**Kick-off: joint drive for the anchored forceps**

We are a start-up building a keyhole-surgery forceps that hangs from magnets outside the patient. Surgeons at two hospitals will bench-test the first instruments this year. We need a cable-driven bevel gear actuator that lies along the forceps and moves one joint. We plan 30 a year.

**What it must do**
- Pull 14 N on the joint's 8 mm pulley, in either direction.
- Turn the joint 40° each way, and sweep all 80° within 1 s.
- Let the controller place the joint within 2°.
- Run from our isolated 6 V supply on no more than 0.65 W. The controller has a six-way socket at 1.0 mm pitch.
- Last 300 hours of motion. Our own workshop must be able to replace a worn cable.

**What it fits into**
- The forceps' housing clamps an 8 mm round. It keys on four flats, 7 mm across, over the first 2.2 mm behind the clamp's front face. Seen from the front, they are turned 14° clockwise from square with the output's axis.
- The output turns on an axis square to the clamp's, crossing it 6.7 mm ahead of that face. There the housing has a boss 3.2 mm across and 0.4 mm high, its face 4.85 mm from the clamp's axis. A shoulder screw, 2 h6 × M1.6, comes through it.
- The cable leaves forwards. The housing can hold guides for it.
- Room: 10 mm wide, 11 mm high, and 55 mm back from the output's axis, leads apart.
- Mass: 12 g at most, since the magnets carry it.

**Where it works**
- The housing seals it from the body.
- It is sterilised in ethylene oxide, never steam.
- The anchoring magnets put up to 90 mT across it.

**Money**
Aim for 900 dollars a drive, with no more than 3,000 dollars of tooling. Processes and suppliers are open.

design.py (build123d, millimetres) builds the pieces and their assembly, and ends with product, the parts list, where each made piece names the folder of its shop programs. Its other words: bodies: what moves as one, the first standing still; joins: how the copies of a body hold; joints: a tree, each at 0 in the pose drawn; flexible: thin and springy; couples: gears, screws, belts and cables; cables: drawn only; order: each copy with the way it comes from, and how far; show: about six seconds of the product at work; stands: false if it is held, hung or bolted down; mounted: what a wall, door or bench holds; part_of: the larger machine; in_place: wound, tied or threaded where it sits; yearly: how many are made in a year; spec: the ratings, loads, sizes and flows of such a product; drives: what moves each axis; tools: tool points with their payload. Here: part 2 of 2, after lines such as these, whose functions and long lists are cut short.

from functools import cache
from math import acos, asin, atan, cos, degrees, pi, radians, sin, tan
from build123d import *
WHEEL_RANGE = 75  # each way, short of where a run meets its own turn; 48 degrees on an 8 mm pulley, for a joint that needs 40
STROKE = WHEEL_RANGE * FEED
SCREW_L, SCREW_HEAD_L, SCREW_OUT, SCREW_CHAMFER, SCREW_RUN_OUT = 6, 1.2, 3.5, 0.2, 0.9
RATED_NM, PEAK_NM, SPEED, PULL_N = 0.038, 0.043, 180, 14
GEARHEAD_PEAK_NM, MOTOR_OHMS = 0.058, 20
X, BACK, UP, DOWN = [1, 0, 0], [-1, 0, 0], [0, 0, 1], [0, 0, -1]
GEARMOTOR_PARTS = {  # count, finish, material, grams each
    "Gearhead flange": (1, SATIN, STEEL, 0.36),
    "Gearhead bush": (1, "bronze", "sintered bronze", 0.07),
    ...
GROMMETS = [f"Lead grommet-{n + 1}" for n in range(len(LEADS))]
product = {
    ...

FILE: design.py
    "order": [
        {"put": ["Cable wheel-1"]},
        {"put": ["Wheel bush-1"], "from": DOWN, "travel": 3},  # then reamed
        {"put": ["Cable turns-1"], "in_place": "wound"},
        {"put": ["Wheel axle-1"], "from": UP, "travel": 4},  # greased
        {"put": ["Axle collar-1"], "from": DOWN, "travel": 2},
        {"group": "drive", "steps": [
            {"put": ["Output shaft-1"]},
            {"put": ["Bearing outer ring-1", "Bearing inner ring-1"], "from": BACK, "travel": 8},
            {"put": ["Bearing spacer-1"], "from": BACK, "travel": 6},
            {"put": ["Bearing outer ring-2", "Bearing inner ring-2"], "from": BACK, "travel": 5},  # until the pair's play is gone
            {"put": ["Shaft coupling-1"], "from": BACK, "travel": 3},
            {"put": ["Bearing housing-1"], "from": X, "travel": 18},  # over a film of epoxy on the outer rings; its mouth wipes off the rest
            {"put": ["Distance tube-1"], "from": BACK, "travel": 6},
            {"put": [f"{name}-{n + 1}" for name, (count, *_) in GEARMOTOR_PARTS.items() for n in range(count)], "from": BACK, "travel": 5},
            {"put": ["Bevel gear-1"], "from": X, "travel": 5},
            {"put": ["Code magnet-1"], "from": BACK, "travel": 6},
            {"put": ["Encoder housing-1"], "from": BACK, "travel": 8},
            {"put": ["Encoder board-1"], "from": BACK, "travel": 4},
            {"put": ["Encoder cap-1"], "from": BACK, "travel": 3},
            {"put": GROMMETS, "from": BACK, "travel": 2}]},
        {"put": ["@drive"], "from": BACK, "travel": 5},  # once the axle is screwed on, with the teeth paired as lapped; then they are greased
        {"put": ["Plug-1"], "from": BACK, "travel": 3},
        {"put": ["Cable guide-1", "Cable guide-2"], "from": X, "travel": 15},
        {"put": ["Upper run-1", "Lower run-1"], "in_place": "threaded"},
        {"put": ["Adjuster barrel-1"], "from": X, "travel": 10},
        {"put": ["End sleeve-3"], "from": X, "travel": 8},  # crimped outside the barrel, and drawn back into it
        {"group": "tail", "steps": [
            {"put": ["Tension screw-1"]},
            {"put": ["Lock nut-1"], "from": BACK, "travel": SCREW_L},
            {"put": ["Tail cable-1"], "in_place": "threaded"},
            {"put": ["End sleeve-4"], "from": BACK, "travel": 3}]},
        {"put": ["@tail"], "from": X, "travel": 6},
        {"put": ["End sleeve-1", "End sleeve-2"], "from": X, "travel": 3},
    ],
    "show": [
        {"move": {"wheel": WHEEL_RANGE}, "seconds": 1.5},
        {"move": {"wheel": -WHEEL_RANGE}, "seconds": 3},
        {"move": {"wheel": 0}, "seconds": 1.5},
    ],
    "spec": {
        "grams": 9,
        "volts": 6, "watts": 0.65,
        "mates": [["Wheel axle-1", "M1.6"]],
        "work": [{"drive": "wheel", "by": "motor", "out": "upper end", "travel": 2 * STROKE, "newtons": PULL_N, "rated": 1000 * RATED_NM}],
        "loads": [{"joint": "wheel", "newton_metres": PEAK_NM}, {"joint": "output", "newton_metres": GEARHEAD_PEAK_NM}],
    },
}
